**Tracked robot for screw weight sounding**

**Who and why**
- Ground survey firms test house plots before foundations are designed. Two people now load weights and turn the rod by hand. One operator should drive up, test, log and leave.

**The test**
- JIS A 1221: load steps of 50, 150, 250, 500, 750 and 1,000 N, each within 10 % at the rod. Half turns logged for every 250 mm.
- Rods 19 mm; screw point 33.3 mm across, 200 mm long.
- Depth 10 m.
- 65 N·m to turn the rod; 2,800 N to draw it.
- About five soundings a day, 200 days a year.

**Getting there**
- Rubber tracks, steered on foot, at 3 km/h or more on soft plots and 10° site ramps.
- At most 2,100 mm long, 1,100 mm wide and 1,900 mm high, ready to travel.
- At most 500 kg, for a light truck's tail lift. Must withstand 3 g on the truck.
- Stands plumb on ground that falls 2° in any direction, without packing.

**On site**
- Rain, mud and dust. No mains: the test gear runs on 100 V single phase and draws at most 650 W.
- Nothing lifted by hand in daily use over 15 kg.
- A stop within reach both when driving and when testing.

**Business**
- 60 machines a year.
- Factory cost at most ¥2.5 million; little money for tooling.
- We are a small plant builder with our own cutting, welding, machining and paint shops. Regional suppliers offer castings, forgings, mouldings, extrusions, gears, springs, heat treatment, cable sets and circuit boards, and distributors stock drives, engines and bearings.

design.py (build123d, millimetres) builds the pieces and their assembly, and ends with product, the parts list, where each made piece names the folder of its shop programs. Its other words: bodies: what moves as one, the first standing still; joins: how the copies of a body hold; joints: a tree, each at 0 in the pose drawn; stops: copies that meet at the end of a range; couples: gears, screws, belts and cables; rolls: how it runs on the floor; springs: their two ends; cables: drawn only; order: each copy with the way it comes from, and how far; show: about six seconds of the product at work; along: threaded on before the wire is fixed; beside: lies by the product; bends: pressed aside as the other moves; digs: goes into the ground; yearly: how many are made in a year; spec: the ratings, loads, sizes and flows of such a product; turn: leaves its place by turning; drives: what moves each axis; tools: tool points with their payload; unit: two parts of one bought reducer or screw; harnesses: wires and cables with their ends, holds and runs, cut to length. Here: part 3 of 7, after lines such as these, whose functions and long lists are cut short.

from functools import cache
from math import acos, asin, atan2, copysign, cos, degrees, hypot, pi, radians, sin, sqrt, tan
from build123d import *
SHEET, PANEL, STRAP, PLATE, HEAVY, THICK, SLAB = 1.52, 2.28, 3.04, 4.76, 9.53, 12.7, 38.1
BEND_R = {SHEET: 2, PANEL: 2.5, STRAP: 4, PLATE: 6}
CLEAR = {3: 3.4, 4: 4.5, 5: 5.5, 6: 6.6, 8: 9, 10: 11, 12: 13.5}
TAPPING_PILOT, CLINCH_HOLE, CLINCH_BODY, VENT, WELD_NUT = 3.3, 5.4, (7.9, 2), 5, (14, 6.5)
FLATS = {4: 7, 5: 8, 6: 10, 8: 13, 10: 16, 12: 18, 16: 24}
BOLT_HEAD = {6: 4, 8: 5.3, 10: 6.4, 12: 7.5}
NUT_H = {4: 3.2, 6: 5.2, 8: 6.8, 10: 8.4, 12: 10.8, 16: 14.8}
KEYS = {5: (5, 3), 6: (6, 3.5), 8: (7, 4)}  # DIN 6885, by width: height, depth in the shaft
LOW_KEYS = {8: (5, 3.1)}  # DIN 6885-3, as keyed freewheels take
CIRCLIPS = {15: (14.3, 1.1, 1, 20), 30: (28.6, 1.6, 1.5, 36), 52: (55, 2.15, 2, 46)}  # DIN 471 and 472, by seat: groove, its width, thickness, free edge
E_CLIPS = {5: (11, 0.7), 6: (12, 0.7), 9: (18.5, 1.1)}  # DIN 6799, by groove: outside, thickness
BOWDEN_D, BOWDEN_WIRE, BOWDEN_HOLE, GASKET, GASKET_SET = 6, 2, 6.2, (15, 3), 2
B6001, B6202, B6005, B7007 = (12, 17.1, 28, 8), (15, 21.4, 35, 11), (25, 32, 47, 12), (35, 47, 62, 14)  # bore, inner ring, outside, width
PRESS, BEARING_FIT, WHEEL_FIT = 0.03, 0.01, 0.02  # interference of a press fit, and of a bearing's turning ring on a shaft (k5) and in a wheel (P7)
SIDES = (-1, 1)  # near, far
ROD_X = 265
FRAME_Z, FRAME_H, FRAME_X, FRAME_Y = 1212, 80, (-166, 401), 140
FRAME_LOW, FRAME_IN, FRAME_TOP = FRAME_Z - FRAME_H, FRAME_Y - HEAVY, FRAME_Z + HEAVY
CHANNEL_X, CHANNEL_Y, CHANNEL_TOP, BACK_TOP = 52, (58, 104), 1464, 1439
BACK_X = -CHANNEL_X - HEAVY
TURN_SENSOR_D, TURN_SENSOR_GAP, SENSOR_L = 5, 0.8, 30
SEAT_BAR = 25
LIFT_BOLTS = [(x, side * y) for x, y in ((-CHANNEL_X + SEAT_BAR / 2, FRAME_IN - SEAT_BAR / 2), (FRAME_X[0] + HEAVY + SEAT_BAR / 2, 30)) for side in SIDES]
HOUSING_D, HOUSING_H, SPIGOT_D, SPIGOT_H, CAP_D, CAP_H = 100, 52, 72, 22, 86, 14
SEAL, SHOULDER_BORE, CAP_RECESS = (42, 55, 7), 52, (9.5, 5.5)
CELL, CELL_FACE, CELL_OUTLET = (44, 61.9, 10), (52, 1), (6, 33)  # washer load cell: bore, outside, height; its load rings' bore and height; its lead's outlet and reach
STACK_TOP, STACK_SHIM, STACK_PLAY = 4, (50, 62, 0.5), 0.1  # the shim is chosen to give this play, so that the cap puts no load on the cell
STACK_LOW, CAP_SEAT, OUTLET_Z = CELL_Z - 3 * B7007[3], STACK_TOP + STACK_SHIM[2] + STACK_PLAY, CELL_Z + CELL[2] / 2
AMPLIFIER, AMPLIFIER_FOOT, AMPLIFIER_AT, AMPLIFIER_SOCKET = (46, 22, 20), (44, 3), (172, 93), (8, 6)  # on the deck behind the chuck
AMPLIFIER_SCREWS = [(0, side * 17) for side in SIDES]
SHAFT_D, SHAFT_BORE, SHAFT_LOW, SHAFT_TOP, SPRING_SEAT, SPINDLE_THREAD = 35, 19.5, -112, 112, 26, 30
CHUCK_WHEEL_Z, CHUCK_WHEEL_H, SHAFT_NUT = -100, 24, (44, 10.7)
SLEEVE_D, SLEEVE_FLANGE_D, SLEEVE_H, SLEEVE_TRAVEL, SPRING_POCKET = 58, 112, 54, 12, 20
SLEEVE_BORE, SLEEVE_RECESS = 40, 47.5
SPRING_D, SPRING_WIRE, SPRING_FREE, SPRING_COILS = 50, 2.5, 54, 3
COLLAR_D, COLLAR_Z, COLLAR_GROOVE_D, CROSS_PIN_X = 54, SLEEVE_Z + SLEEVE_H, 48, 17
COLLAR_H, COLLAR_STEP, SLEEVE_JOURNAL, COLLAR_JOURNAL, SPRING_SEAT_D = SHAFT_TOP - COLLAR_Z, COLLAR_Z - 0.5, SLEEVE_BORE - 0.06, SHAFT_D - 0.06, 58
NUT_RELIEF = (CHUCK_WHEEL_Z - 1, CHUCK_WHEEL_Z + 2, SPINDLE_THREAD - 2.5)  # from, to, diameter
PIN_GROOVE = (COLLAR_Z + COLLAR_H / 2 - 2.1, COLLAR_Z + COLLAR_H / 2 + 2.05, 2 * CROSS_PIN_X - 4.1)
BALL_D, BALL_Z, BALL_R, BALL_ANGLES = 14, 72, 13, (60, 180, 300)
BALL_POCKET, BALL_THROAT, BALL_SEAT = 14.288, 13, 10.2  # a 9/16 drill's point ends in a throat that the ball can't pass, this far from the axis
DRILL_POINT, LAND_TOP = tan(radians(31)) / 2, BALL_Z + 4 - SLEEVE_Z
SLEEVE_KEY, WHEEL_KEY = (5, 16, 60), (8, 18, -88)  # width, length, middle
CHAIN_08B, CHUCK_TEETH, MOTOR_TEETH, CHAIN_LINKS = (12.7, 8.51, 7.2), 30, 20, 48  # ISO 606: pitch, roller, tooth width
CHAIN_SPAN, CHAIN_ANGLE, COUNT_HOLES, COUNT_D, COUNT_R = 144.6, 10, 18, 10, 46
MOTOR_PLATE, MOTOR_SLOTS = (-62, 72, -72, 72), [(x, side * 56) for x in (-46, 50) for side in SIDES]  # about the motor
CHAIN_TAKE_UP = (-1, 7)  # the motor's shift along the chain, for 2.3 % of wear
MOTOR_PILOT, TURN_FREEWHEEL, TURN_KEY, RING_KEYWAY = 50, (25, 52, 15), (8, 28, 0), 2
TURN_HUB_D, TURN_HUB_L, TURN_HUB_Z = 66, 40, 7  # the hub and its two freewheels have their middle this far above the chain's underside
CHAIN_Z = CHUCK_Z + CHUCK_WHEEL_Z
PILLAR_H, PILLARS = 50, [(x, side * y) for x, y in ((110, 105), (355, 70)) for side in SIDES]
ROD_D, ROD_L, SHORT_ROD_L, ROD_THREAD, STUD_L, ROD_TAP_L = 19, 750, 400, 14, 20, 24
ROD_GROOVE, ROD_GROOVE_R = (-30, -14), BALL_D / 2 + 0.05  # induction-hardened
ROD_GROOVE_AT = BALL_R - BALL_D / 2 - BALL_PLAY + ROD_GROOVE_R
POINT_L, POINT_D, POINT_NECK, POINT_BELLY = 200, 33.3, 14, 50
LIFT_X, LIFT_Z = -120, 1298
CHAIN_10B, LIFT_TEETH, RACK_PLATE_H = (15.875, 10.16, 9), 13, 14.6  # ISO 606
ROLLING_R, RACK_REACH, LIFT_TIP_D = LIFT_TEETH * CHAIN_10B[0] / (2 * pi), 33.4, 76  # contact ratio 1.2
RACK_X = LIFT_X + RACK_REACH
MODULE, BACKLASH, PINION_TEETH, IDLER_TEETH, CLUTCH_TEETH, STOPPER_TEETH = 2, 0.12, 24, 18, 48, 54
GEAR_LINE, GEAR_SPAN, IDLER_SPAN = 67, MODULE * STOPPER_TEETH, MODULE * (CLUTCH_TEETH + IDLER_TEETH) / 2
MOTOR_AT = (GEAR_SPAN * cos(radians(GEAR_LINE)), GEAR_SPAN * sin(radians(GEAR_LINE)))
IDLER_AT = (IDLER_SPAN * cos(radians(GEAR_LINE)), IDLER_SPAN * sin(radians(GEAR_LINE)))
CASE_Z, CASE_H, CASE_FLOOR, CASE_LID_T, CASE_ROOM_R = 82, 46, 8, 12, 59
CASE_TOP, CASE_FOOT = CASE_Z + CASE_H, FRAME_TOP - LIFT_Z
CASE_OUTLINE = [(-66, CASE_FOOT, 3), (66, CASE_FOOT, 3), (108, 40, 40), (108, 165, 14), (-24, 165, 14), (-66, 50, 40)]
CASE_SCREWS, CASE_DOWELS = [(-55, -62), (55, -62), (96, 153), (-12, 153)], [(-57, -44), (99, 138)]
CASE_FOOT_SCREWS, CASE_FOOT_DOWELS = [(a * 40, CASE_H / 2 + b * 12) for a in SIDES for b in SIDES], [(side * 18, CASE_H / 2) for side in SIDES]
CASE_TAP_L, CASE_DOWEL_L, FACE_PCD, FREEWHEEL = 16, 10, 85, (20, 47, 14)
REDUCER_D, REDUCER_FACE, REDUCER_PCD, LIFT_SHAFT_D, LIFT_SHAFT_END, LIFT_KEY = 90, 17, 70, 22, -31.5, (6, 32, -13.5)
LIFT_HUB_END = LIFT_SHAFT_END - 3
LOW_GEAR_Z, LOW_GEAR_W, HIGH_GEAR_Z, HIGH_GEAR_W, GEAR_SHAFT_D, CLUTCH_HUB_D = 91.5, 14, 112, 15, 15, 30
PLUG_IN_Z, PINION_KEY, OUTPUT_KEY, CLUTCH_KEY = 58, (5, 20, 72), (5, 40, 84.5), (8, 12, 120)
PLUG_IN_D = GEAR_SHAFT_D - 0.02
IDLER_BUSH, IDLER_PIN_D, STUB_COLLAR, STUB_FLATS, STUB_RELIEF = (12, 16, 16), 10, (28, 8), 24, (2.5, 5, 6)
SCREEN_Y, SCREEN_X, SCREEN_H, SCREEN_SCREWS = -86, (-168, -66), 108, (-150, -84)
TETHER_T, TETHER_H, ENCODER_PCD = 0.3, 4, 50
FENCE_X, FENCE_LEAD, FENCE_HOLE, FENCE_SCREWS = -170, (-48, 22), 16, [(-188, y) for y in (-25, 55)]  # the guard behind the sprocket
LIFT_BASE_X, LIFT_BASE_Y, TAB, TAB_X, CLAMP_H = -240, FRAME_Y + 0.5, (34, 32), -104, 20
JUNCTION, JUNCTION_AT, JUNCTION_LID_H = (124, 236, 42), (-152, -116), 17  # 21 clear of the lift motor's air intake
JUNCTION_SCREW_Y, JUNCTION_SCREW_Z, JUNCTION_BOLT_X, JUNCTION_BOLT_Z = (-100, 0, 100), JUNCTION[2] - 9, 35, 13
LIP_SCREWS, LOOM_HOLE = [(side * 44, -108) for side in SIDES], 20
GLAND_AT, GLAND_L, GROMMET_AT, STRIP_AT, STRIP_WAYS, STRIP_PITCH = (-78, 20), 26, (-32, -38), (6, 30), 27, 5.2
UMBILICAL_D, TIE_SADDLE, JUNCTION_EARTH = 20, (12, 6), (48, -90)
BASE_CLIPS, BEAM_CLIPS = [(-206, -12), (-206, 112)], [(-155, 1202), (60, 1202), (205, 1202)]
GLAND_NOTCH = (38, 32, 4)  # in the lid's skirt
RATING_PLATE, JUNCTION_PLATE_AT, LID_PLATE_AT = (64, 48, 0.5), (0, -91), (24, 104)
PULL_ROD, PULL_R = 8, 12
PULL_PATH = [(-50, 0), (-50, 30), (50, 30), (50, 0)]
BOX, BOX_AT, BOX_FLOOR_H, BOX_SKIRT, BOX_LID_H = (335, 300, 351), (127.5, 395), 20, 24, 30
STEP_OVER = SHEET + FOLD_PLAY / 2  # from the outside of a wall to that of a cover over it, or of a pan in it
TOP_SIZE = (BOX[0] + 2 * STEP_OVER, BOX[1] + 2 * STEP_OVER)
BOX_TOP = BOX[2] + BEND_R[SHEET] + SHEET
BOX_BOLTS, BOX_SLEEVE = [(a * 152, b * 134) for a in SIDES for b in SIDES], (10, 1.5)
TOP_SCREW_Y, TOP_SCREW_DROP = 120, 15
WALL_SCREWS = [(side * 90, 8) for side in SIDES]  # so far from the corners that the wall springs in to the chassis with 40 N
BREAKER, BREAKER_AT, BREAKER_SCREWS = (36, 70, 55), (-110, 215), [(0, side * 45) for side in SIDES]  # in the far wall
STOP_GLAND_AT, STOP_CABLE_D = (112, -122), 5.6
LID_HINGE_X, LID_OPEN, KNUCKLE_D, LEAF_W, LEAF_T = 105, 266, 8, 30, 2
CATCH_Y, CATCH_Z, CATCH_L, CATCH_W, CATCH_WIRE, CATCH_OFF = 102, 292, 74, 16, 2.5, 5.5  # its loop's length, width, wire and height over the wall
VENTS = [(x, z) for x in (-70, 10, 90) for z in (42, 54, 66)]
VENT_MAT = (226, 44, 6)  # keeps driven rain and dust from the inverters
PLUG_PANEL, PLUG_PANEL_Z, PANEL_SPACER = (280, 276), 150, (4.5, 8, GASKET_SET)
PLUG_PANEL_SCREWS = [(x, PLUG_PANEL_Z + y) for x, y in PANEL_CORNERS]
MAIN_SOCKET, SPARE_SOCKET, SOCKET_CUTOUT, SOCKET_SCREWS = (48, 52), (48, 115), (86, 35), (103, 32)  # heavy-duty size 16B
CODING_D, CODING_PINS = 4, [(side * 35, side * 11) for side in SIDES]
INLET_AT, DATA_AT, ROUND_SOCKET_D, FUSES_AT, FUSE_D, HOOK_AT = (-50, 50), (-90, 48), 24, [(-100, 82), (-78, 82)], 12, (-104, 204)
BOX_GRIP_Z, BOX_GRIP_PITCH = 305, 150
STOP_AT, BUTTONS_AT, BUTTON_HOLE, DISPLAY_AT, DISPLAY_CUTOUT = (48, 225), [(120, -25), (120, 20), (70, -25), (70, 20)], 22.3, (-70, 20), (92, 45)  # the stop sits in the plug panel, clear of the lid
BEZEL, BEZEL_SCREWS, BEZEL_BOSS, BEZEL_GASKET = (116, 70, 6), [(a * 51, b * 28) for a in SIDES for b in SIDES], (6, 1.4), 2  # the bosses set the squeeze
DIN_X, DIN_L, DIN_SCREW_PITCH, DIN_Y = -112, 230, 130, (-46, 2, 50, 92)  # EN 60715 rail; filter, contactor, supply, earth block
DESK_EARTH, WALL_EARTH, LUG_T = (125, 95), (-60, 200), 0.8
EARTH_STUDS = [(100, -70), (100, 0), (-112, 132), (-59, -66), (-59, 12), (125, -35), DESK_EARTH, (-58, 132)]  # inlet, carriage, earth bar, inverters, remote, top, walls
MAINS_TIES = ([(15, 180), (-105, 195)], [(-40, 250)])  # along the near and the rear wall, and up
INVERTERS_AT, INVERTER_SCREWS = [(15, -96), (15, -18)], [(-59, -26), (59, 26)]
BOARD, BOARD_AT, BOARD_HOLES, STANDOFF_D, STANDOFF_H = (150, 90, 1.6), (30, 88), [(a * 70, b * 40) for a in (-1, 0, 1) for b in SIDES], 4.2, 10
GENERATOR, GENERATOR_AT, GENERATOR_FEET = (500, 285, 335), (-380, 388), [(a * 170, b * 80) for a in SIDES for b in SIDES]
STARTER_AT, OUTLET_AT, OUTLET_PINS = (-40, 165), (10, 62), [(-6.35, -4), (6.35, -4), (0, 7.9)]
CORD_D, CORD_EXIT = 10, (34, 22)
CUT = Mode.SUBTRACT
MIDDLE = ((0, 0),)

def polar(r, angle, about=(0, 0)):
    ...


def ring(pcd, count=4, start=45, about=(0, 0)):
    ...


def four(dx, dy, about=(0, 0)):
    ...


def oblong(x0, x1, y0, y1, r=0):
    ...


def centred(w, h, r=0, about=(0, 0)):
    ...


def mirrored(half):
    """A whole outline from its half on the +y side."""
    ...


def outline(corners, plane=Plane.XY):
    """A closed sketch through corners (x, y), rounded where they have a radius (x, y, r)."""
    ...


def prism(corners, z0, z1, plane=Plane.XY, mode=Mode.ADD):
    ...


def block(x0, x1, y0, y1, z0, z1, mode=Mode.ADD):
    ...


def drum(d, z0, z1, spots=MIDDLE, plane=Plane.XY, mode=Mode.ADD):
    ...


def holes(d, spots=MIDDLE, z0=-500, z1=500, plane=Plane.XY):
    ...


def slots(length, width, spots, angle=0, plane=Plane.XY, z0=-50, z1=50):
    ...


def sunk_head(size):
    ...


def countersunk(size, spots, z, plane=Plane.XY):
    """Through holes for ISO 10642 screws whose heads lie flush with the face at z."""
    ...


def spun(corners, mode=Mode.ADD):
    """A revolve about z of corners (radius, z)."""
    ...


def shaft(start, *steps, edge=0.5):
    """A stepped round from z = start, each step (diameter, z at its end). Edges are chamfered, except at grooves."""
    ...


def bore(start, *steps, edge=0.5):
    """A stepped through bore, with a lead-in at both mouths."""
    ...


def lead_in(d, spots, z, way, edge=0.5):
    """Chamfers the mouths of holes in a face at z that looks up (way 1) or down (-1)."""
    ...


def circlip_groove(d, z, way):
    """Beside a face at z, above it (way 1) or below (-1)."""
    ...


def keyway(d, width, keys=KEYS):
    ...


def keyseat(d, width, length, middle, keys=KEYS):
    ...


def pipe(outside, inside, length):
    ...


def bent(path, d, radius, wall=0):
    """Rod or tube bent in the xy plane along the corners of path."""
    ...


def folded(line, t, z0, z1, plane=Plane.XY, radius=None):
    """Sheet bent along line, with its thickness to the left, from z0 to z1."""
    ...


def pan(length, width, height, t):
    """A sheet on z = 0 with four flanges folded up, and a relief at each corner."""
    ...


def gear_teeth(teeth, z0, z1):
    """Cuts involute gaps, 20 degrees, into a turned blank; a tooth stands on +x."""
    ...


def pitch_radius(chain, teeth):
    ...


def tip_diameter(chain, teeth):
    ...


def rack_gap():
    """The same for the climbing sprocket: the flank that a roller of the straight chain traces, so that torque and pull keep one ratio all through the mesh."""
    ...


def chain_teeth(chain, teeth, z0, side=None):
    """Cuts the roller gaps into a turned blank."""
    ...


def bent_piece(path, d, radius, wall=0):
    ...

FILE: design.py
@cache
def make_chuck_shaft():
    with BuildPart() as piece:
        shaft(SHAFT_LOW, (SPINDLE_THREAD, NUT_RELIEF[0]), (NUT_RELIEF[2], NUT_RELIEF[1]),
              (SHAFT_D + BEARING_FIT, STACK_TOP), (SEAL[0], CAP_H + 2), (SPRING_SEAT_D, SPRING_SEAT),
              (SLEEVE_JOURNAL, COLLAR_STEP), (COLLAR_JOURNAL, PIN_GROOVE[0]), (PIN_GROOVE[2], PIN_GROOVE[1]), (COLLAR_JOURNAL, SHAFT_TOP))
        bore(SHAFT_LOW, (SHAFT_BORE, SHAFT_TOP))
        pocket = revolve(outline([(0, 0), (SLEEVE_BORE, 0), (SLEEVE_BORE, BALL_POCKET / 2), (BALL_SEAT + (BALL_POCKET - BALL_THROAT) * DRILL_POINT, BALL_POCKET / 2),
                                  (BALL_SEAT, BALL_THROAT / 2), (0, BALL_THROAT / 2)]), Axis.X, mode=Mode.PRIVATE)
        with Locations((0, 0, BALL_Z)), PolarLocations(0, len(BALL_ANGLES), BALL_ANGLES[0]):
            add(pocket, mode=CUT)
        keyseat(SLEEVE_BORE, *SLEEVE_KEY)
        keyseat(SHAFT_D, *WHEEL_KEY)
    return piece.part


@cache
def make_chuck_sleeve():
    """Its land holds the balls in; pressed down, the recess above lets them out."""
    ramp = LAND_TOP + (SLEEVE_RECESS - SLEEVE_BORE) / 2
    with BuildPart() as piece:
        shaft(0, (SLEEVE_D, 3), (SLEEVE_FLANGE_D, 8), (SLEEVE_D + 8, 16), (SLEEVE_D, SLEEVE_H), edge=1)
        bore(0, (SPRING_D + 2, SPRING_POCKET), (SLEEVE_BORE, ramp), (SLEEVE_RECESS, SLEEVE_H))
        spun([(0, LAND_TOP), (SLEEVE_BORE / 2, LAND_TOP), (SLEEVE_RECESS / 2, ramp), (0, ramp)], CUT)
        keyway(SLEEVE_BORE, SLEEVE_KEY[0])
    return piece.part


@cache
def make_sleeve_spring():
    with BuildPart() as piece:
        pipe(SPRING_D, SPRING_D - 2 * SPRING_WIRE, SLEEVE_TRAVEL + SPRING_POCKET)
    return piece.part


@cache
def make_chuck_collar():
    with BuildPart() as piece:
        shaft(-COLLAR_H / 2, (COLLAR_D, -2.5), (COLLAR_GROOVE_D, 2.5), (COLLAR_D, COLLAR_H / 2), edge=1)
        bore(-COLLAR_H / 2, (SHAFT_D, COLLAR_H / 2))
        holes(4, [(side * CROSS_PIN_X, 0) for side in SIDES], plane=Plane.XZ)
    return piece.part


@cache
def make_seal_spacer():
    with BuildPart() as piece:
        shaft(CHUCK_WHEEL_Z + CHUCK_WHEEL_H, (SEAL[0], STACK_LOW))
        bore(CHUCK_WHEEL_Z + CHUCK_WHEEL_H, (SHAFT_D + 0.1, STACK_LOW))
    return piece.part


@cache
def make_cell_spacer():
    """It runs inside the load cell, between the bearings' inner rings."""
    with BuildPart() as piece:
        shaft(0, (SEAL[0], CELL[2]))
        bore(0, (SHAFT_D + 0.1, CELL[2]))
    return piece.part


@cache
def make_load_cell():
    """Its load rings bear on the bearings' outer rings only; its lead leaves on +y."""
    (inside, outside, height), (face, proud), (outlet, reach) = CELL, CELL_FACE, CELL_OUTLET
    with BuildPart() as piece:
        shaft(0, (outside, height))
        bore(0, (face, proud), (inside, height - proud), (face, height), edge=0.3)
        drum(outlet, -reach, -face / 2, [(0, height / 2)], Plane.XZ)
    return piece.part


@cache
def make_amplifier():
    """The load cell's socket is on +x, its own lead on -x."""
    (length, width, height), (foot, t), (socket, proud) = AMPLIFIER, AMPLIFIER_FOOT, AMPLIFIER_SOCKET
    with BuildPart() as piece:
        prism(centred(length, foot, 4), 0, t)
        prism(centred(length, width, 2), t, height)
        drum(socket, -length / 2 - proud, length / 2 + proud, [(0, height / 2)], Plane.YZ)
        holes(CLEAR[4], AMPLIFIER_SCREWS)
    return piece.part


@cache
def make_chuck_sprocket():
    with BuildPart() as piece:
        shaft(0, (tip_diameter(CHAIN_08B, CHUCK_TEETH), CHAIN_08B[2]), (54, CHUCK_WHEEL_H))
        bore(0, (SHAFT_D + 0.03, CHUCK_WHEEL_H))
        chain_teeth(CHAIN_08B, CHUCK_TEETH, 0)
        holes(COUNT_D, ring(2 * COUNT_R, COUNT_HOLES, 0))
        keyway(SHAFT_D, WHEEL_KEY[0])
    return piece.part


@cache
def make_motor_sprocket():
    """About the middle of its hub."""
    _, seat, width = TURN_FREEWHEEL
    with BuildPart() as piece:
        shaft(-TURN_HUB_L / 2, (TURN_HUB_D, -TURN_HUB_Z), (tip_diameter(CHAIN_08B, MOTOR_TEETH), CHAIN_08B[2] - TURN_HUB_Z), (TURN_HUB_D, TURN_HUB_L / 2))
        bore(-TURN_HUB_L / 2, (seat - BEARING_FIT, TURN_HUB_L / 2))
        for way in SIDES:
            circlip_groove(seat, way * width, way)
        chain_teeth(CHAIN_08B, MOTOR_TEETH, -TURN_HUB_Z)
        keyway(seat, TURN_KEY[0])
    return piece.part


@cache
def make_chuck_chain():
    """About the chuck's axis, with the motor on -x."""
    pitch, roller, width = CHAIN_08B
    big, small = pitch_radius(CHAIN_08B, CHUCK_TEETH), pitch_radius(CHAIN_08B, MOTOR_TEETH)
    wrap, motor = 90 + degrees(asin((big - small) / CHAIN_SPAN)), (-CHAIN_SPAN, 0)
    on_big, off_small = wrap * CHUCK_TEETH / 360, CHAIN_LINKS / 2 - (180 - wrap) * MOTOR_TEETH / 360
    a, b = Vector(polar(big, wrap)), Vector(polar(small, wrap, motor))
    half = [polar(big, k * 360 / CHUCK_TEETH) if k < on_big else polar(small, 180 - (CHAIN_LINKS / 2 - k) * 360 / MOTOR_TEETH, motor) if k > off_small
            else tuple(a + (b - a) * ((k - on_big) / (off_small - on_big)))[:2] for k in range(CHAIN_LINKS // 2 + 1)]
    with BuildPart() as piece:
        with BuildSketch(Plane.XY.offset(-3.3), Plane.XY.offset(width + 0.3)):
            for grow, mode in ((5.8, Mode.ADD), (-5.8, CUT)):
                with BuildLine():
                    ThreePointArc(*[polar(big + grow, angle) for angle in (-wrap, 0, wrap)])
                    ThreePointArc(*[polar(small + grow, angle, motor) for angle in (wrap, 180, -wrap)])
                    for side in SIDES:
                        Line(polar(big + grow, side * wrap), polar(small + grow, side * wrap, motor))
                make_face(mode=mode)
        extrude(amount=3)
        drum(roller, -1, width + 1, half + [(x, -y) for x, y in half[1:-1]])
    return piece.part


@cache
def make_chain_guard():
    with BuildPart() as piece:
        prism(oblong(CHANNEL_X + HEAVY + 3, FRAME_X[1] - HEAVY - 3, 3 - FRAME_IN, FRAME_IN - 3, 10), 0, PANEL)
        holes(CLEAR[6], PILLARS)
        holes(38, [(ROD_X, 0)])
        holes(TURN_SENSOR_D + 0.3, [(ROD_X, COUNT_R)])
    return piece.part


def finned_motor(z0, z1, cowl):
    """A ribbed frame from z0 to z1, and the fan cover on to cowl."""
    way = 1 if cowl > z1 else -1
    drum(108, z0, z1)
    with Locations((0, 0, (z0 + z1) / 2)), PolarLocations(57, 24, 7.5):
        Box(10, 3.5, abs(z1 - z0))
    spun([(0, z1), (63, z1), (63, cowl, 18), (40, cowl), (40, cowl - 2 * way), (0, cowl - 2 * way)])
    with Locations((0, 0, z1 + 14 * way)), PolarLocations(63, 4, 30):  # the cover's screws
        Cylinder(3.5, 5, rotation=(0, 90, 0))


@cache
def make_motor_plate():
    """It slides on the deck, away from the chuck, to tighten the chain."""
    back, on = CHAIN_TAKE_UP
    with BuildPart() as piece:
        prism(oblong(*MOTOR_PLATE, 10), 0, HEAVY)
        holes(MOTOR_PILOT + 0.3)
        slots(CLEAR[8] + on - back, CLEAR[8], [polar((back + on) / 2, CHAIN_ANGLE, spot) for spot in MOTOR_SLOTS], CHAIN_ANGLE)
        countersunk(8, ring(FACE_PCD), 0, Plane(origin=(0, 0, 0), x_dir=(1, 0, 0), z_dir=(0, 0, -1)))
    return piece.part


@cache
def make_turn_motor():
    """From the underside of its plate."""
    with BuildPart() as piece:
        spun([(0, HEAVY - 5), (MOTOR_PILOT / 2, HEAVY - 5), (MOTOR_PILOT / 2, HEAVY), (58, HEAVY), (55, 44, 12), (46, 46), (46, 52), (62, 56), (62, 68), (0, 68)])
        finned_motor(68, 160, 212)
        prism(centred(64, 64, 6, (0, 112)), -98, -50, Plane.XZ)  # terminal box
        holes(8, ring(FACE_PCD), HEAVY, HEAVY + 14)
        holes(30.1, MIDDLE, 0, 30)
    return piece.part


@cache
def make_turn_motor_shaft():
    """About the middle of its freewheels."""
    d, _, width = TURN_FREEWHEEL
    with BuildPart() as piece:
        shaft(0.5 - width, (d, width), (30, FRAME_TOP - CHAIN_Z - TURN_HUB_Z + 29.9))
        keyseat(d, *TURN_KEY, LOW_KEYS)
        holes(8, MIDDLE, -width, 5)
    return piece.part


# ======== Rods and point
def rod_stud(low):
    shaft(low, (ROD_D, 0), (ROD_THREAD - 3, 4), (ROD_THREAD, STUD_L), edge=1)


def sounding_rod(length):
    """From the shoulder under its stud."""
    z0, z1, r = ROD_GROOVE[0] - ROD_GROOVE_R, ROD_GROOVE[1] + ROD_GROOVE_R, ROD_GROOVE_R
    with BuildPart() as piece:
        rod_stud(-length)
        holes(ROD_THREAD, MIDDLE, -length, ROD_TAP_L - length)
        groove = revolve(outline([(0, z0), (r, z0, r), (r, z1, r), (0, z1)], Plane.XZ), Axis.Z, mode=Mode.PRIVATE)
        with PolarLocations(ROD_GROOVE_AT, len(BALL_ANGLES), BALL_ANGLES[0]):
            add(groove, mode=CUT)
    return piece.part


@cache
def make_rod():
    return sounding_rod(ROD_L)


@cache
def make_short_rod():
    return sounding_rod(SHORT_ROD_L)


def point_blade():
    """A square that swells to the belly and tapers to the tip, twisted once to the right."""
    count, sections = 24, []
    for k in range(count + 1):
        depth = POINT_NECK + (POINT_L - POINT_NECK) * k / count
        fall = (POINT_D - ROD_D + 0.5) * ((POINT_BELLY - depth) / (POINT_BELLY - POINT_NECK)) ** 2 if depth < POINT_BELLY else (POINT_D - 4) * ((depth - POINT_BELLY) / (POINT_L - POINT_BELLY)) ** 1.6
        sections.append(outline(ring(POINT_D - fall, 4, -360 * k / count), Plane.XY.offset(-depth)))
    loft(sections)


@cache
def make_screw_point():
    with BuildPart() as piece:
        point_blade()
        rod_stud(-POINT_NECK - 8)
    return piece.part


# ======== Lift unit
def junction_bolts():
    return [(JUNCTION_AT[0] + side * JUNCTION_BOLT_X, JUNCTION_AT[1] - JUNCTION_BOLT_Z) for side in SIDES]


def under_case(spots):
    """Places in the gear case's foot, on the lift base."""
    return [(LIFT_X + x, CASE_Z + y) for x, y in spots]


def reducer_screws():
    return ring(REDUCER_PCD, 6, 0)


def face_screws():
    return ring(FACE_PCD, about=MOTOR_AT) + reducer_screws()


def screen_screws():
    return [(x, SCREEN_Y + 19) for x in SCREEN_SCREWS]


@cache
def make_lift_base():
    """Its fork passes the guide and its slot the chain as the unit slides in from behind; it butts on the guide's back, which sets the mesh."""
    with BuildPart() as piece:
        prism(mirrored([(LIFT_BASE_X, LIFT_BASE_Y, 8), (-18, LIFT_BASE_Y, 5), (-18, CHANNEL_Y[1] + 1, 3),
                        (BACK_X, CHANNEL_Y[1] + 1, 5), (BACK_X, 17, 3), (RACK_X - 16, 17, 10)]), 0, HEAVY)
        holes(CLEAR[12], LIFT_BOLTS[:2])
        holes(12, LIFT_BOLTS[2:])
        holes(6, junction_bolts() + screen_screws() + FENCE_SCREWS)
        holes(4, BASE_CLIPS)
        holes(8, under_case(CASE_FOOT_DOWELS))
        countersunk(10, [(x, -y) for x, y in under_case(CASE_FOOT_SCREWS)], 0, Plane(origin=(0, 0, 0), x_dir=(1, 0, 0), z_dir=(0, 0, -1)))
    return piece.part


@cache
def make_locating_tab():
    with BuildPart() as piece:
        prism(oblong(-TAB[0] / 2, TAB[0] / 2, -TAB[1], 0, 3), 0, PLATE)
    return piece.part


@cache
def make_clamp_block():
    with BuildPart() as piece:
        prism(centred(SEAT_BAR, SEAT_BAR), 0, CLAMP_H)
        holes(CLEAR[12])
    return piece.part


@cache
def make_gear_case():
    with BuildPart() as piece:
        prism(CASE_OUTLINE, 0, CASE_H)
        slots(GEAR_SPAN + 2 * CASE_ROOM_R, 2 * CASE_ROOM_R, [polar(GEAR_SPAN / 2, GEAR_LINE)], GEAR_LINE, z0=CASE_FLOOR)
        holes(MOTOR_PILOT, [(0, 0), MOTOR_AT])
        lead_in(MOTOR_PILOT, [(0, 0), MOTOR_AT], 0, -1)
        countersunk(5, face_screws(), CASE_FLOOR)
        holes(5, CASE_SCREWS, CASE_H - CASE_TAP_L)
        holes(5, CASE_DOWELS, CASE_H - CASE_DOWEL_L)
        holes(10, CASE_FOOT_SCREWS, -CASE_FOOT - 20, -CASE_FOOT, Plane.XZ)
        holes(8, CASE_FOOT_DOWELS, -CASE_FOOT - 13, -CASE_FOOT, Plane.XZ)
    return piece.part


@cache
def make_gear_case_lid():
    """Its inner face lies on z = 0."""
    with BuildPart() as piece:
        prism(CASE_OUTLINE, 0, CASE_LID_T)
        holes(MOTOR_PILOT)
        holes(B6001[2], [MOTOR_AT], 0, B6001[3])
        holes(B6001[2] - 6, [MOTOR_AT], 0, B6001[3] + 1)
        holes(IDLER_PIN_D, [IDLER_AT])
        holes(CLEAR[5], CASE_SCREWS)
        holes(5, CASE_DOWELS)
        lead_in(5, CASE_DOWELS, 0, -1)
        lead_in(IDLER_PIN_D, [IDLER_AT], 0, -1, 0.3)
        lead_in(B6001[2], [MOTOR_AT], 0, -1)
        lead_in(MOTOR_PILOT, MIDDLE, CASE_LID_T, 1)
        countersunk(5, ring(FACE_PCD), 0, Plane(origin=(0, 0, 0), x_dir=(1, 0, 0), z_dir=(0, 0, -1)))
    return piece.part


def gear_blank(teeth):
    return MODULE * (teeth + 2)


@cache
def make_pinion_shaft():
    with BuildPart() as piece:
        shaft(PLUG_IN_Z, (PLUG_IN_D, LOW_GEAR_Z - 0.2), (FREEWHEEL[0] + PRESS, LOW_GEAR_Z + FREEWHEEL[2]), (26, HIGH_GEAR_Z),
              (gear_blank(PINION_TEETH), HIGH_GEAR_Z + HIGH_GEAR_W), (16, CASE_TOP), (B6001[0] + BEARING_FIT, CASE_TOP + B6001[3]), edge=0.4)
        gear_teeth(PINION_TEETH, HIGH_GEAR_Z, HIGH_GEAR_Z + HIGH_GEAR_W)
        keyseat(GEAR_SHAFT_D, *PINION_KEY)
    return piece.part


def spur_gear(teeth, width, bore_d, key=None):
    with BuildPart() as piece:
        shaft(0, (gear_blank(teeth), width), edge=0.4)
        gear_teeth(teeth, 0, width)
        bore(0, (bore_d, width))
        if key:
            keyway(bore_d, key)
    return piece.part


@cache
def make_stopper_gear():
    return spur_gear(STOPPER_TEETH, LOW_GEAR_W, FREEWHEEL[1] - PRESS)


@cache
def make_output_gear():
    return spur_gear(STOPPER_TEETH, LOW_GEAR_W, GEAR_SHAFT_D, key=OUTPUT_KEY[0])


@cache
def make_clutch_gear():
    return spur_gear(CLUTCH_TEETH, HIGH_GEAR_W, CLUTCH_HUB_D, key=CLUTCH_KEY[0])


@cache
def make_idler_gear():
    return spur_gear(IDLER_TEETH, IDLER_BUSH[2], IDLER_BUSH[1] - PRESS)


@cache
def make_idler_pin():
    grip = IDLER_BUSH[2] + 0.2
    with BuildPart() as piece:
        shaft(-grip - 3, (20, -grip), (IDLER_BUSH[0] - 0.04, 0), (IDLER_PIN_D + 0.03, CASE_LID_T), edge=0.4)
    return piece.part


@cache
def make_lift_sprocket():
    half = CHAIN_10B[2] / 2
    with BuildPart() as piece:
        shaft(LIFT_HUB_END, (42, -half), (LIFT_TIP_D, half))
        bore(LIFT_HUB_END, (LIFT_SHAFT_D, half))
        chain_teeth(CHAIN_10B, LIFT_TEETH, -half, rack_gap())
        keyway(LIFT_SHAFT_D, LIFT_KEY[0])
    return piece.part


@cache
def make_encoder_stub():
    """Screwed into the reducer's shaft and centred by a pilot in the sprocket's bore, it holds the sprocket on and carries the encoder's rotor."""
    with BuildPart() as piece:
        shaft(-35, (8, -STUB_COLLAR[1]), (STUB_COLLAR[0], 0), (LIFT_SHAFT_D - 0.02, STUB_RELIEF[0]), (STUB_RELIEF[2], STUB_RELIEF[1]), (8, 17))
        for side in SIDES:
            block(side * STUB_FLATS / 2, side * 15, -15, 15, -STUB_COLLAR[1], 0, CUT)
    return piece.part


@cache
def make_sprocket_screen():
    with BuildPart() as piece:
        folded([(SCREEN_Y - PANEL, SCREEN_H), (SCREEN_Y - PANEL, 0), (SCREEN_Y + 30, 0)], PANEL, *SCREEN_X, Plane.YZ)
        holes(CLEAR[6], screen_screws())
        holes(3, ring(ENCODER_PCD, 2, 0, (LIFT_X, -CASE_FOOT)), plane=Plane.XZ)
    return piece.part


@cache
def make_sprocket_guard():
    with BuildPart() as piece:
        folded([(FENCE_X - 28, 0), (FENCE_X, 0), (FENCE_X, SCREEN_H)], PANEL, 2 - CASE_Z, -SCREEN_Y, Plane.XZ)
        holes(CLEAR[6], FENCE_SCREWS)
        holes(FENCE_HOLE, [FENCE_LEAD], plane=Plane.YZ)
    return piece.part


@cache
def make_lift_motor():
    with BuildPart() as piece:
        spun([(0, 25), (60, 25), (60, 35), (52, 38), (52, CASE_Z), (MOTOR_PILOT / 2, CASE_Z), (MOTOR_PILOT / 2, CASE_Z + 4), (0, CASE_Z + 4)])
        finned_motor(25, -30, -95)
        prism(centred(50, 50, 5, (0, -2)), 50, 80, Plane.YZ.rotated((0, 0, -20)))  # terminal box
        holes(5, ring(FACE_PCD), CASE_Z - 12, CASE_Z)
        holes(30.1, MIDDLE, PLUG_IN_Z - 5.1, CASE_Z + 4)
    return piece.part


@cache
def make_keyed_hub(top):
    """The hollow shaft of the lift motor, and of the reducer's input."""
    with BuildPart() as piece:
        drum(30, PLUG_IN_Z - 5, top)
        bore(PLUG_IN_Z - 5, (GEAR_SHAFT_D, top), edge=1)
        keyway(GEAR_SHAFT_D, 5)
    return piece.part


@cache
def make_reducer():
    with BuildPart() as piece:
        shaft(REDUCER_FACE, (REDUCER_D, CASE_Z), (MOTOR_PILOT, CASE_Z + 4), edge=1)
        holes(5, reducer_screws(), CASE_Z - 12, CASE_Z)
        holes(30.1, MIDDLE, PLUG_IN_Z - 5.1, CASE_Z + 4)
        holes(28.1)
    return piece.part


@cache
def make_reducer_shaft():
    with BuildPart() as piece:
        shaft(LIFT_SHAFT_END, (LIFT_SHAFT_D, CHAIN_10B[2] / 2), (28, PLUG_IN_Z - 5.2))
        keyseat(LIFT_SHAFT_D, *LIFT_KEY)
        holes(8, MIDDLE, LIFT_SHAFT_END, LIFT_SHAFT_END + 19)
    return piece.part


@cache
def make_powder_clutch():
    face = CASE_TOP + CASE_LID_T
    with BuildPart() as piece:
        shaft(face - 4, (MOTOR_PILOT, face), (100, face + 10), (116, face + 52), (90, face + 68), edge=1)
        holes(5, ring(FACE_PCD), face, face + 12)
        holes(36.1, MIDDLE, face - 4, face + 30.1)
        holes(GEAR_SHAFT_D + 0.1, MIDDLE, face, face + 60.1)
        holes(61, MIDDLE, face + 30.1, face + 45.1)
    return piece.part

@cache
def make_clutch_input():
    with BuildPart() as piece:
        shaft(HIGH_GEAR_Z - 4, (CLUTCH_HUB_D, HIGH_GEAR_Z + HIGH_GEAR_W), (36, CASE_TOP + CASE_LID_T + 30))
        holes(GEAR_SHAFT_D + 1)
        keyseat(CLUTCH_HUB_D, *CLUTCH_KEY)
        circlip_groove(CLUTCH_HUB_D, HIGH_GEAR_Z, -1)
    return piece.part


@cache
def make_clutch_output():
    face = CASE_TOP + CASE_LID_T
    with BuildPart() as piece:
        shaft(PLUG_IN_Z, (PLUG_IN_D, face + 30.2), (60, face + 45), (GEAR_SHAFT_D, face + 60))
        keyseat(GEAR_SHAFT_D, *OUTPUT_KEY)
        circlip_groove(GEAR_SHAFT_D, LOW_GEAR_Z + LOW_GEAR_W, 1)
    return piece.part


@cache
def make_encoder():
    with BuildPart() as piece:
        shaft(0, (38, 30), edge=1)
        holes(14.1, MIDDLE, 9.9)
    return piece.part


@cache
def make_encoder_tether():
    """The encoder rides on its shaft; this leaf only keeps it from turning."""
    foot = ENCODER_PCD / 2 + 4
    with BuildPart() as piece:
        folded([(-foot, 0), (-20, 0), (-20, TETHER_H - TETHER_T), (20, TETHER_H - TETHER_T), (20, 0), (foot, 0)], TETHER_T, -6, 6, Plane.XZ, 0.5)
        holes(CLEAR[3], ring(ENCODER_PCD, 2, 0))
    return piece.part


@cache
def make_encoder_rotor():
    with BuildPart() as piece:
        shaft(10, (14, 30.5), (20, 37.5))
        holes(8)
        holes(3, [(0, 34)], 0, plane=Plane.YZ)
    return piece.part


@cache
def make_sensor(d):
    """From its sensing face."""
    with BuildPart() as piece:
        shaft(0, (d, SENSOR_L), edge=0.3)
    return piece.part


# ======== Terminal box on the carriage
def junction_screws():
    """Through the lid's sides: side, y."""
    return [(1, y) for y in JUNCTION_SCREW_Y] + [(-1, y) for y in JUNCTION_SCREW_Y[1:]]


def strip_screws():
    return [(STRIP_AT[0], STRIP_AT[1] + side * (STRIP_WAYS * STRIP_PITCH / 2 + 7)) for side in SIDES]


@cache
def make_terminal_box():
    """Back and sides; roof and floor are welded to it all round."""
    w, h, depth = JUNCTION
    with BuildPart() as piece:
        folded([(-w / 2, depth), (-w / 2, 0), (w / 2, 0), (w / 2, depth)], SHEET, SHEET - h / 2, h / 2, Plane.XZ)
        for side, y in junction_screws():
            holes(TAPPING_PILOT, [(y, JUNCTION_SCREW_Z)], 0, side * w, Plane.YZ)
        holes(25.5, [GLAND_AT], z1=0, plane=Plane.YZ)
        holes(LOOM_HOLE, [GROMMET_AT])
        holes(4, [JUNCTION_EARTH])
        holes(TAPPING_PILOT, strip_screws())
    return piece.part


def junction_plan(inset):
    """The box from above, inside its sheet or outside."""
    x, r = JUNCTION[0] / 2 - inset, BEND_R[SHEET] + SHEET - inset
    return [(-x, inset, r), (x, inset, r), (x, JUNCTION[2]), (-x, JUNCTION[2])]


@cache
def make_terminal_roof():
    with BuildPart() as piece:
        prism(junction_plan(0), 0, SHEET)
    return piece.part


@cache
def make_terminal_floor():
    w, h, depth = JUNCTION
    with BuildPart() as piece:
        folded([(20 - h / 2, depth), (-h / 2, depth), (-h / 2, 0)], SHEET, -w / 2, w / 2, Plane.YZ)
        prism(junction_plan(SHEET), 0, h, Plane.XZ, Mode.INTERSECT)
        holes(CLEAR[6], [(side * JUNCTION_BOLT_X, JUNCTION_BOLT_Z) for side in SIDES], plane=Plane.XZ)
        holes(3, [(0, depth - 12)], plane=Plane.XZ)  # drain
        holes(TAPPING_PILOT, LIP_SCREWS)
    return piece.part


@cache
def make_gasket(length, width, screws=(), hole=CLEAR[4]):
    """Foam tape stuck round the inside of a panel or lid, and over its corner reliefs; the box squeezes it by a third."""
    band, t = GASKET
    with BuildPart() as piece:
        prism(centred(length, width), 0, t)
        chamfer(piece.faces().sort_by(Axis.Z)[0].edges(), 1.2)
        prism(centred(length - 2 * band, width - 2 * band), 0, t, mode=CUT)
        if screws:
            holes(hole, [(x, -y) for x, y in screws])
    return piece.part


@cache
def make_terminal_lid():
    depth = JUNCTION[2] + BEND_R[SHEET] + SHEET
    with BuildPart() as piece:
        pan(JUNCTION[0] + 2 * STEP_OVER, JUNCTION[1] + 2 * STEP_OVER, JUNCTION_LID_H + 2, SHEET)
        for side, y in junction_screws():
            holes(CLEAR[4], [(-y, depth - JUNCTION_SCREW_Z)], 0, side * JUNCTION[0], Plane.YZ)
        prism(centred(*GLAND_NOTCH, (-GLAND_AT[0], depth - GLAND_AT[1])), -JUNCTION[0], 0, Plane.YZ, CUT)
        holes(CLEAR[4], [(x, -y) for x, y in LIP_SCREWS])
    return piece.part


@cache
def make_rating_plate():
    with BuildPart() as piece:
        prism(centred(*RATING_PLATE[:2], 2), 0, RATING_PLATE[2])
    return piece.part


@cache
def make_lid_pull():
    return bent_piece(PULL_PATH, PULL_ROD, PULL_R)


@cache
def make_terminal_strip():
    half = STRIP_WAYS * STRIP_PITCH / 2
    with BuildPart() as piece:
        block(-11, 11, -half - 13, half + 13, 0, 3)
        block(-11, 11, -half, half, 0, 18)
        holes(CLEAR[4], [(0, y - STRIP_AT[1]) for _, y in strip_screws()])
        holes(4, [(side * 5, (k + 0.5) * STRIP_PITCH - half) for side in SIDES for k in range(STRIP_WAYS)], 15)
    return piece.part


@cache
def make_gland(size, flats, length, cable_d):
    with BuildPart() as piece:
        drum(size, -8, 0)
        hexagon(flats, 0, 5)
        shaft(5, (flats, length), edge=flats / 10)
        holes(cable_d)
    return piece.part


@cache
def make_gland_nut(size, flats):
    with BuildPart() as piece:
        hexagon(flats, 0, 5)
        holes(size)
    return piece.part


@cache
def make_grommet(hole, t):
    with BuildPart() as piece:
        shaft(-2.5, (hole + 6, 0), (hole, t), (hole + 6, t + 2.5), edge=1)
        bore(-2.5, (hole - 6, t + 2.5), edge=1.5)
    return piece.part


# ======== Control box
@cache
def make_box_near_wall():
    """The rear and the near side."""
    x, y = BOX[0] / 2, BOX[1] / 2
    with BuildPart() as piece:
        folded([(-x, y - SHEET), (-x, -y), (x, -y)], SHEET, 0, BOX[2])
        slots(50, 4, VENTS, 0, Plane.XZ, 0, BOX[1])
        for spots, plane in zip(MAINS_TIES, (Plane.XZ, Plane.YZ)):
            holes(4, spots, plane=plane)
        holes(CLEAR[4], WALL_SCREWS, plane=Plane.XZ)
        holes(TAPPING_PILOT, [(side * TOP_SCREW_Y, BOX_TOP - TOP_SCREW_DROP) for side in SIDES], plane=Plane.YZ)
    return piece.part


@cache
def make_vent_mat():
    with BuildPart() as piece:
        prism(centred(*VENT_MAT[:2], 3, VENTS[len(VENTS) // 2]), -VENT_MAT[2], 0)
    return piece.part


@cache
def make_box_far_wall():
    """The front and the far side."""
    x, y = BOX[0] / 2, BOX[1] / 2
    with BuildPart() as piece:
        folded([(x, SHEET - y), (x, y), (-x, y)], SHEET, 0, BOX[2])
        prism(centred(PLUG_PANEL[0] - 40, PLUG_PANEL[1] - 30, 8, (0, PLUG_PANEL_Z)), 0, BOX[0], Plane.YZ, CUT)
        holes(TAPPING_PILOT, PLUG_PANEL_SCREWS + [(side * TOP_SCREW_Y, BOX_TOP - TOP_SCREW_DROP) for side in SIDES], plane=Plane.YZ)
        holes(CLEAR[5], [(side * BOX_GRIP_PITCH / 2, BOX_GRIP_Z) for side in SIDES], plane=Plane.YZ)
        holes(CLEAR[4], WALL_SCREWS, plane=Plane.XZ)
        prism(centred(BREAKER[0] + 1, BREAKER[1] + 1, 1, BREAKER_AT), -BOX[1], 0, Plane.XZ, CUT)
        holes(TAPPING_PILOT, [(BREAKER_AT[0], BREAKER_AT[1] + z) for _, z in BREAKER_SCREWS], plane=Plane.XZ)
        holes(4, [WALL_EARTH], plane=Plane.XZ)
    return piece.part


def inverter_screws():
    return [(x + dx, y + dy) for x, y in INVERTERS_AT for dx, dy in INVERTER_SCREWS]


def board_posts():
    return [(BOARD_AT[0] + x, BOARD_AT[1] + y) for x, y in BOARD_HOLES]


def din_screws():
    return [(DIN_X, side * DIN_SCREW_PITCH / 2) for side in SIDES]


@cache
def make_box_floor():
    """The chassis, flanges down: it is wired in the open, and the walls are lowered over it."""
    over = lambda spots: [(x, -y) for x, y in spots]
    with BuildPart() as piece:
        pan(BOX[0] - 2 * STEP_OVER, BOX[1] - 2 * STEP_OVER, BOX_FLOOR_H, PANEL)
        holes(CLEAR[6], BOX_BOLTS)
        holes(CLINCH_HOLE, over(din_screws() + inverter_screws()))
        holes(4, over(EARTH_STUDS))
        holes(STANDOFF_D, over(board_posts()))
        holes(12.3, over([STOP_GLAND_AT]))
        holes(CLINCH_HOLE, [(x, BOX_FLOOR_H - z) for x, z in WALL_SCREWS], plane=Plane.XZ)
    return piece.part


@cache
def make_box_sleeve():
    """It props the chassis under a bolt."""
    d, wall = BOX_SLEEVE
    with BuildPart() as piece:
        pipe(d, d - 2 * wall, BOX_FLOOR_H - PANEL)
    return piece.part


@cache
def make_top_panel():
    """Fitted flanges down."""
    with BuildPart() as piece:
        pan(*TOP_SIZE, BOX_SKIRT, SHEET)
        holes(BUTTON_HOLE, [(x, -y) for x, y in BUTTONS_AT])
        holes(4, [(DESK_EARTH[0], -DESK_EARTH[1])])
        holes(CLEAR[3], [(DISPLAY_AT[0] + x, y - DISPLAY_AT[1]) for x, y in BEZEL_SCREWS])
        prism(centred(*DISPLAY_CUTOUT, 0, (DISPLAY_AT[0], -DISPLAY_AT[1])), 0, SHEET, mode=CUT)
        holes(CLEAR[4], [(side * TOP_SCREW_Y, TOP_SCREW_DROP) for side in SIDES], plane=Plane.YZ)
    return piece.part


@cache
def make_box_lid():
    with BuildPart() as piece:
        pan(*TOP_SIZE, BOX_LID_H, SHEET)
    return piece.part


@cache
def make_lid_catch():
    """y up from its foot, z off the wall."""
    half = CATCH_W / 2
    with BuildPart() as piece:
        block(-half, half, 6, 34, 0, 2)
        prism([(0, 9), (2, 6), (10, 2), (34, 2), (34, 11, 4), (12, 11, 8), (1, 12)], -half, half, Plane.YZ)
        loop = [(x, y, CATCH_OFF) for x, y in ((-half, 24), (-half, CATCH_L), (half, CATCH_L), (half, 24))]
        bent(loop, CATCH_WIRE, 2.5)
    return piece.part


@cache
def make_lid_keeper():
    """As it lies with the lid shut, about the catch's foot: the loop drops behind its lip and draws it down."""
    seat, lip = CATCH_L - CATCH_WIRE / 2, CATCH_OFF + CATCH_WIRE / 2 + 0.5
    with BuildPart() as piece:
        prism([(seat + 13, STEP_OVER), (seat - 1.5, STEP_OVER, 2), (seat - 1.5, lip + 1.5, 2), (seat + 3, lip + 1.5), (seat + 3, lip),
               (seat, lip, 0.5), (seat, STEP_OVER + 1.5, 0.5), (seat + 13, STEP_OVER + 1.5)], -5, 5, Plane.YZ)
    return piece.part


@cache
def make_hinge_leaf(fixed):
    """Half of a slip hinge, about its pin along x; shut, the fixed leaf hangs down and the other lies toward +y."""
    r = KNUCKLE_D / 2
    with BuildPart() as piece:
        if fixed:
            drum(KNUCKLE_D, -LEAF_W, 0, plane=Plane.YZ)
            block(-LEAF_W, 0, r - LEAF_T, r, -r - BOX_LID_H - BOX_SKIRT + 2, 0)
            drum(4, 0, LEAF_W - 5, plane=Plane.YZ)
        else:
            drum(KNUCKLE_D, 0, LEAF_W, plane=Plane.YZ)
            block(0, LEAF_W, 0, 32, -r, LEAF_T - r)
            holes(4.1, plane=Plane.YZ)
    return piece.part


@cache
def make_plug_panel():
    """x to the far side, y up from the box's foot."""
    with BuildPart() as piece:
        prism(centred(*PLUG_PANEL, 4, (0, PLUG_PANEL_Z)), 0, PLATE)
        holes(CLEAR[4] + 0.5, PLUG_PANEL_SCREWS)
        for spot in (MAIN_SOCKET, SPARE_SOCKET):
            prism(centred(*SOCKET_CUTOUT, 3, spot), 0, PLATE, mode=CUT)
            holes(4, four(*SOCKET_SCREWS, spot))
        holes(ROUND_SOCKET_D, [INLET_AT, DATA_AT])
        holes(BUTTON_HOLE, [STOP_AT])
        holes(FUSE_D, FUSES_AT)
        holes(4, [HOOK_AT])
    return piece.part


@cache
def make_heavy_socket(code):
    """The two sockets have their coding bushes on opposite diagonals, so that neither takes the other's plug."""
    with BuildPart() as piece:
        prism(centred(114, 43, 4), 0, 4)
        prism(centred(93, 43, 5), 4, 26)
        prism(centred(80, 33, 3), 26, 31)
        prism(centred(80, 33, 3), -22, 0)
        holes(CLEAR[4], four(*SOCKET_SCREWS))
        holes(CODING_D + 0.2, [(x, code * y) for x, y in CODING_PINS], 16)
        for side in SIDES:  # sprung locking levers
            prism([(side * y, z) for y, z in ((21, 6), (25, 6), (25, 38), (23.6, 38), (22.9, 32), (23.6, 32), (23.6, 9), (21, 9))], -12, 12, Plane.YZ)
    return piece.part


@cache
def make_socket_cover():
    with BuildPart() as piece:
        prism(centred(97, 43, 5), 0, 8)
        prism(centred(28, 47), 0, 6)
        prism(centred(80.2, 33.2, 3), 0, 5.5, mode=CUT)
    return piece.part


@cache
def make_heavy_plug():
    with BuildPart() as piece:
        loft([outline(centred(w, 43, 6), Plane.XY.offset(z)) for w, z in ((93, 0), (93, 50), (56, 76))], ruled=True)
        prism(centred(28, 47), 0, 6)
        prism(centred(80.2, 33.2, 3), 0, 5.5, mode=CUT)
        drum(CODING_D, -8, 6, CODING_PINS)
        hexagon(38, 76, 92)
        shaft(92, (40, 125), (28, 140), edge=2)
    return piece.part


@cache
def make_plug_sleeve():
    with BuildPart() as piece:
        spun([(13.6, 0), (18, 0), (15, 55, 3), (0, 55), (0, 15), (13.6, 15)])
    return piece.part


@cache
def make_round_socket(d, *front):
    with BuildPart() as piece:
        shaft(-22, (d - 3, -12), (d, 0), *front)
    return piece.part


@cache
def make_ring_nut(d):
    with BuildPart() as piece:
        hexagon(d + 5, 0, 4)
        holes(d)
    return piece.part


def angled_plug():
    """Its cord leaves along +y."""
    shaft(0, (30, 36), edge=1.5)
    drum(18, -CORD_EXIT[0], 0, [(0, CORD_EXIT[1])], Plane.XZ)


@cache
def make_cord_plug():
    with BuildPart() as piece:
        angled_plug()
        holes(ROUND_SOCKET_D, MIDDLE, 0, 10)
    return piece.part


@cache
def make_mains_plug():
    with BuildPart() as piece:
        angled_plug()
        drum(4.8, -17, 0, OUTLET_PINS)
    return piece.part


@cache
def make_cable_clip(d):
    """A P-clip about its screw; the cable lies along y, on the +x side."""
    with BuildPart() as piece:
        block(-6, d / 2 + 8, -6, 6, 0, 2)
        drum(d + 4, -6, 6, [(d / 2 + 8, d / 2 + 2.2)], Plane.XZ)
        holes(d, [(d / 2 + 8, d / 2 + 2.2)], plane=Plane.XZ)
        holes(CLEAR[4])
    return piece.part


@cache
def make_tie_mount():
    """About its screw; the tie passes under the saddle on +x."""
    x, height = TIE_SADDLE
    with BuildPart() as piece:
        prism(oblong(-5, x + 6, -5, 5, 2), 0, 2)
        block(x - 4, x + 4, -5, 5, 2, height)
        block(x - 4, x + 4, -2.7, 2.7, 2, height - 2, CUT)
        holes(CLEAR[4])
    return piece.part


@cache
def make_box_grip():
    half = BOX_GRIP_PITCH / 2
    with BuildPart() as piece:
        prism([(-half - 6, 0), (-half - 6, 38, 16), (half + 6, 38, 16), (half + 6, 0), (half - 6, 0), (half - 6, 28, 8), (6 - half, 28, 8), (6 - half, 0)],
              -10, 10, Plane.XZ)
        holes(5, [(side * half, 0) for side in SIDES], 0, 14)
    return piece.part


@cache
def make_button(head, height):
    with BuildPart() as piece:
        spun([(0, -42), (11, -42), (11, 0), (14.5, 0), (14.5, 8), (12, 8), (12, height - 9), (head / 2, height - 9), (head / 2, height, 4), (0, height)])
    return piece.part


@cache
def make_display():
    """Its closed bezel is drawn down on a gasket by four screws from inside the box."""
    boss, gap = BEZEL_BOSS
    with BuildPart() as piece:
        prism(centred(*BEZEL[:2], 4), gap, BEZEL[2])
        prism(centred(DISPLAY_CUTOUT[0] - 1, DISPLAY_CUTOUT[1] - 1), -28, gap)
        prism(centred(76, 28), BEZEL[2] - 0.3, BEZEL[2], mode=CUT)
        drum(boss, 0, gap, BEZEL_SCREWS)
        holes(3, BEZEL_SCREWS, 0, BEZEL[2] - 1)
    return piece.part


@cache
def make_display_gasket():
    with BuildPart() as piece:
        prism(centred(*BEZEL[:2], 4), 0, BEZEL_GASKET)
        prism(centred(*DISPLAY_CUTOUT), 0, BEZEL_GASKET, mode=CUT)
        holes(BEZEL_BOSS[0], BEZEL_SCREWS)
    return piece.part


@cache
def make_din_rail():
    with BuildPart() as piece:
        prism([(y, x) for x, y in mirrored([(0, 13.5), (6.5, 13.5), (6.5, 17.5), (7.5, 17.5), (7.5, 12.5), (1, 12.5)])], -DIN_L / 2, DIN_L / 2, Plane.XZ)
        holes(CLEAR[4], [(0, y) for _, y in din_screws()])
    return piece.part


@cache
def make_din_unit(width, shoulder, height):
    """Switchgear on the rail, with a terminal shoulder at each end."""
    with BuildPart() as piece:
        block(-42, 42, -width / 2, width / 2, 3, shoulder)
        block(-22, 22, -width / 2, width / 2, shoulder, height)
        block(-17.5, 17.5, -width, width, 6.5, 7.5, CUT)
        block(-16, 16, -width, width, 0, 7, CUT)
    return piece.part


@cache
def make_breaker():
    """Its toggle and test button lie outside, under a clear flap."""
    w, h, depth = BREAKER
    with BuildPart() as piece:
        prism(centred(w, h), -depth, 0)
        prism(centred(w + 20, h + 34, 5), 0, 4)
        prism(centred(w + 8, h + 4, 5), 4, 18)
        holes(CLEAR[4], BREAKER_SCREWS)
    return piece.part


@cache
def make_inverter():
    with BuildPart() as piece:
        block(-64, 64, -34, 34, 0, 4)
        for y in range(-32, 33, 8):
            block(-52, 52, y - 1, y + 1, 4, 30)
        block(-52, 52, -34, 34, 30, 85)
        block(-25, 25, -34, 34, 85, 105)
        holes(CLEAR[4], INVERTER_SCREWS)
    return piece.part


@cache
def make_controller_board():
    with BuildPart() as piece:
        prism(centred(*BOARD[:2]), 0, BOARD[2])
        holes(3.2, BOARD_HOLES)
    return piece.part


# ======== Generator, about the middle of its foot
@cache
def generator_body():
    length, width, height = GENERATOR
    with BuildPart() as piece:
        prism([(-length / 2, 10, 45), (length / 2, 10, 45), (length / 2, height, 85), (-length / 2, height, 125)], -width / 2, width / 2, Plane.XZ)
        fillet(piece.faces().filter_by(Plane.XZ).edges(), 32)
    return piece.part


@cache
def make_generator_cover():
    with BuildPart() as piece:
        add(generator_body())
        block(STARTER_AT[0], GENERATOR[0], -200, 200, 0, GENERATOR[2] - 40, CUT)
        block(130, GENERATOR[0], -200, 200, 0, 400, CUT)
        block(-300, 300, -200, 200, 0, 36, CUT)
    return piece.part


@cache
def make_generator():
    length = GENERATOR[0]
    with BuildPart() as piece:
        add(generator_body())
        block(-300, STARTER_AT[0], -200, 200, 36, 400, CUT)
        block(-300, 130, -200, 200, GENERATOR[2] - 40, 400, CUT)
        for z in range(62, 160, 12):
            block(length / 2 - 14, length, -135, 135, z, z + 6, CUT)
        drum(36, 0, 12, GENERATOR_FEET)
        holes(6, GENERATOR_FEET, 0, 16)
        holes(4.8, [(OUTLET_AT[0] + y, OUTLET_AT[1] - x) for x, y in OUTLET_PINS], GENERATOR[1] / 2 - 18, plane=Plane.XZ)
    return piece.part


@cache
def make_generator_handle():
    with BuildPart() as piece:
        prism([(-125, 0), (-85, 52, 50), (95, 52, 50), (130, 0), (85, 0), (70, 28, 15), (-60, 28, 15), (-78, 0)], -20, 20, Plane.XZ)
        drum(56, 0, 22, [(100, 40)])  # fuel cap
    return piece.part


@cache
def make_starter_ring():
    with BuildPart() as piece:
        spun([(38, 0), (62, 0), (58, 10, 4), (44, 10, 3)])
    return piece.part


@cache
def make_starter_grip():
    with BuildPart() as piece:
        prism(centred(24, 58, 11), 0, 16)
    return piece.part


# ======== Standard parts
def hexagon(flats, z0, z1, mode=Mode.ADD):
    prism(ring(flats * 2 / sqrt(3), 6, 0), z0, z1, mode=mode)


def chamfered_hexagon(flats, height):
    hexagon(flats, 0, height)
    spun([(0, 0), (flats / 2 - 0.05, 0), (flats * 0.6, flats * 0.07), (flats * 0.6, height - flats * 0.07), (flats / 2 - 0.05, height), (0, height)], Mode.INTERSECT)


@cache
def make_bolt(size, length):
    with BuildPart() as piece:
        chamfered_hexagon(FLATS[size], BOLT_HEAD[size])
        drum(size, -length, 0)
    return piece.part


@cache
def make_nut(size, height=None, insert=0):
    with BuildPart() as piece:
        chamfered_hexagon(FLATS[size], height or NUT_H[size])
        if insert:
            drum(FLATS[size] * 0.87, NUT_H[size], NUT_H[size] + insert)
        holes(size)
    return piece.part


@cache
def make_weld_nut():
    with BuildPart() as piece:
        hexagon(WELD_NUT[0], 0, WELD_NUT[1])
        holes(8)
    return piece.part


@cache
def make_clinch_nut():
    with BuildPart() as piece:
        drum(CLINCH_HOLE, -0.9, 0)
        drum(CLINCH_BODY[0], 0, CLINCH_BODY[1])
        holes(4)
    return piece.part


@cache
def make_clinch_stud():
    with BuildPart() as piece:
        spun([(0, 0), (2, 0), (2, 9.5), (1.5, 10), (0, 10)])
    return piece.part


@cache
def make_cap_screw(size, length):
    head, socket = {3: (5.5, 2.5), 4: (7, 3), 5: (8.5, 4), 6: (10, 5), 8: (13, 6), 12: (18, 10)}[size]
    with BuildPart() as piece:
        drum(head, 0, size)
        drum(size, -length, 0)
        hexagon(socket, 0.45 * size, size, CUT)
    return piece.part


@cache
def make_sunk_screw(size, length):
    with BuildPart() as piece:
        spun([(0, 0), (sunk_head(size) / 2, 0), (size / 2, -0.62 * size), (size / 2, -length), (0, -length)])
        hexagon({5: 3, 8: 5, 10: 6}[size], -0.4 * size, 0, CUT)
    return piece.part


@cache
def make_pan_screw(size, length):
    head, height = {3: (5.6, 2.4), 4: (8, 3.1), 4.2: (8, 3.5)}[size]
    tip = [(size / 2, 3.4 - length), (0.4, -length)] if size == 4.2 else [(size / 2, -length)]
    with BuildPart() as piece:
        spun([(0, height), (head / 2, height, height * 0.6), (head / 2, 0), (size / 2, 0), *tip, (0, -length)])
        for a, b in ((size / 2, 0.4), (0.4, size / 2)):
            block(-a, a, -b, b, height / 2, height, CUT)
    return piece.part


@cache
def make_set_screw(size, length):
    with BuildPart() as piece:
        shaft(-length, (size, 0))
        hexagon(size / 2, -size / 2, 0, CUT)
    return piece.part


@cache
def make_ring(inside, outside, width):
    """Washers, bushes, seals, standoffs and bearing rings."""
    with BuildPart() as piece:
        pipe(outside, inside, width)
    return piece.part


@cache
def make_keyed_freewheel():
    inside, outside, width = TURN_FREEWHEEL
    with BuildPart() as piece:
        pipe(outside, inside, width)
        keyway(inside, TURN_KEY[0], LOW_KEYS)
        block(outside / 2 - RING_KEYWAY, outside, -TURN_KEY[0] / 2, TURN_KEY[0] / 2, 0, width, CUT)
    return piece.part


def make_lip_seal():
    """DIN 3760: its rubber case is made 0.2 over the bore."""
    return make_ring(SEAL[0], SEAL[1] + 0.2, SEAL[2])


def make_inner_ring(bearing):
    return make_ring(bearing[0], bearing[1], bearing[3])


def make_outer_ring(bearing):
    return make_ring(bearing[1] + 0.1, bearing[2], bearing[3])


@cache
def make_key(d, width, length, middle, low=False):
    """In its seat, on the +x side of a shaft along z."""
    height, depth = (LOW_KEYS if low else KEYS)[width]
    with BuildPart() as piece:
        prism(centred(width, length, width / 2, (0, middle)), d / 2 - depth, d / 2 - depth + height, Plane.YZ)
    return piece.part


@cache
def make_circlip(d):
    floor, _, t, edge = CIRCLIPS[d]
    with BuildPart() as piece:
        pipe(max(floor, edge), min(floor, edge), t)
        block(-d, 0, -d / 12, d / 12, 0, t, CUT)
    return piece.part


@cache
def make_dowel(d, length):
    with BuildPart() as piece:
        shaft(0, (d, length), edge=0.4)
    return piece.part


@cache
def make_e_clip(groove):
    outside, t = E_CLIPS[groove]
    with BuildPart() as piece:
        pipe(outside, groove, t)
        block(0, outside, -0.42 * groove, 0.42 * groove, 0, t, CUT)
    return piece.part


@cache
def make_ball():
    with BuildPart() as piece:
        Sphere(BALL_D / 2)
    return piece.part
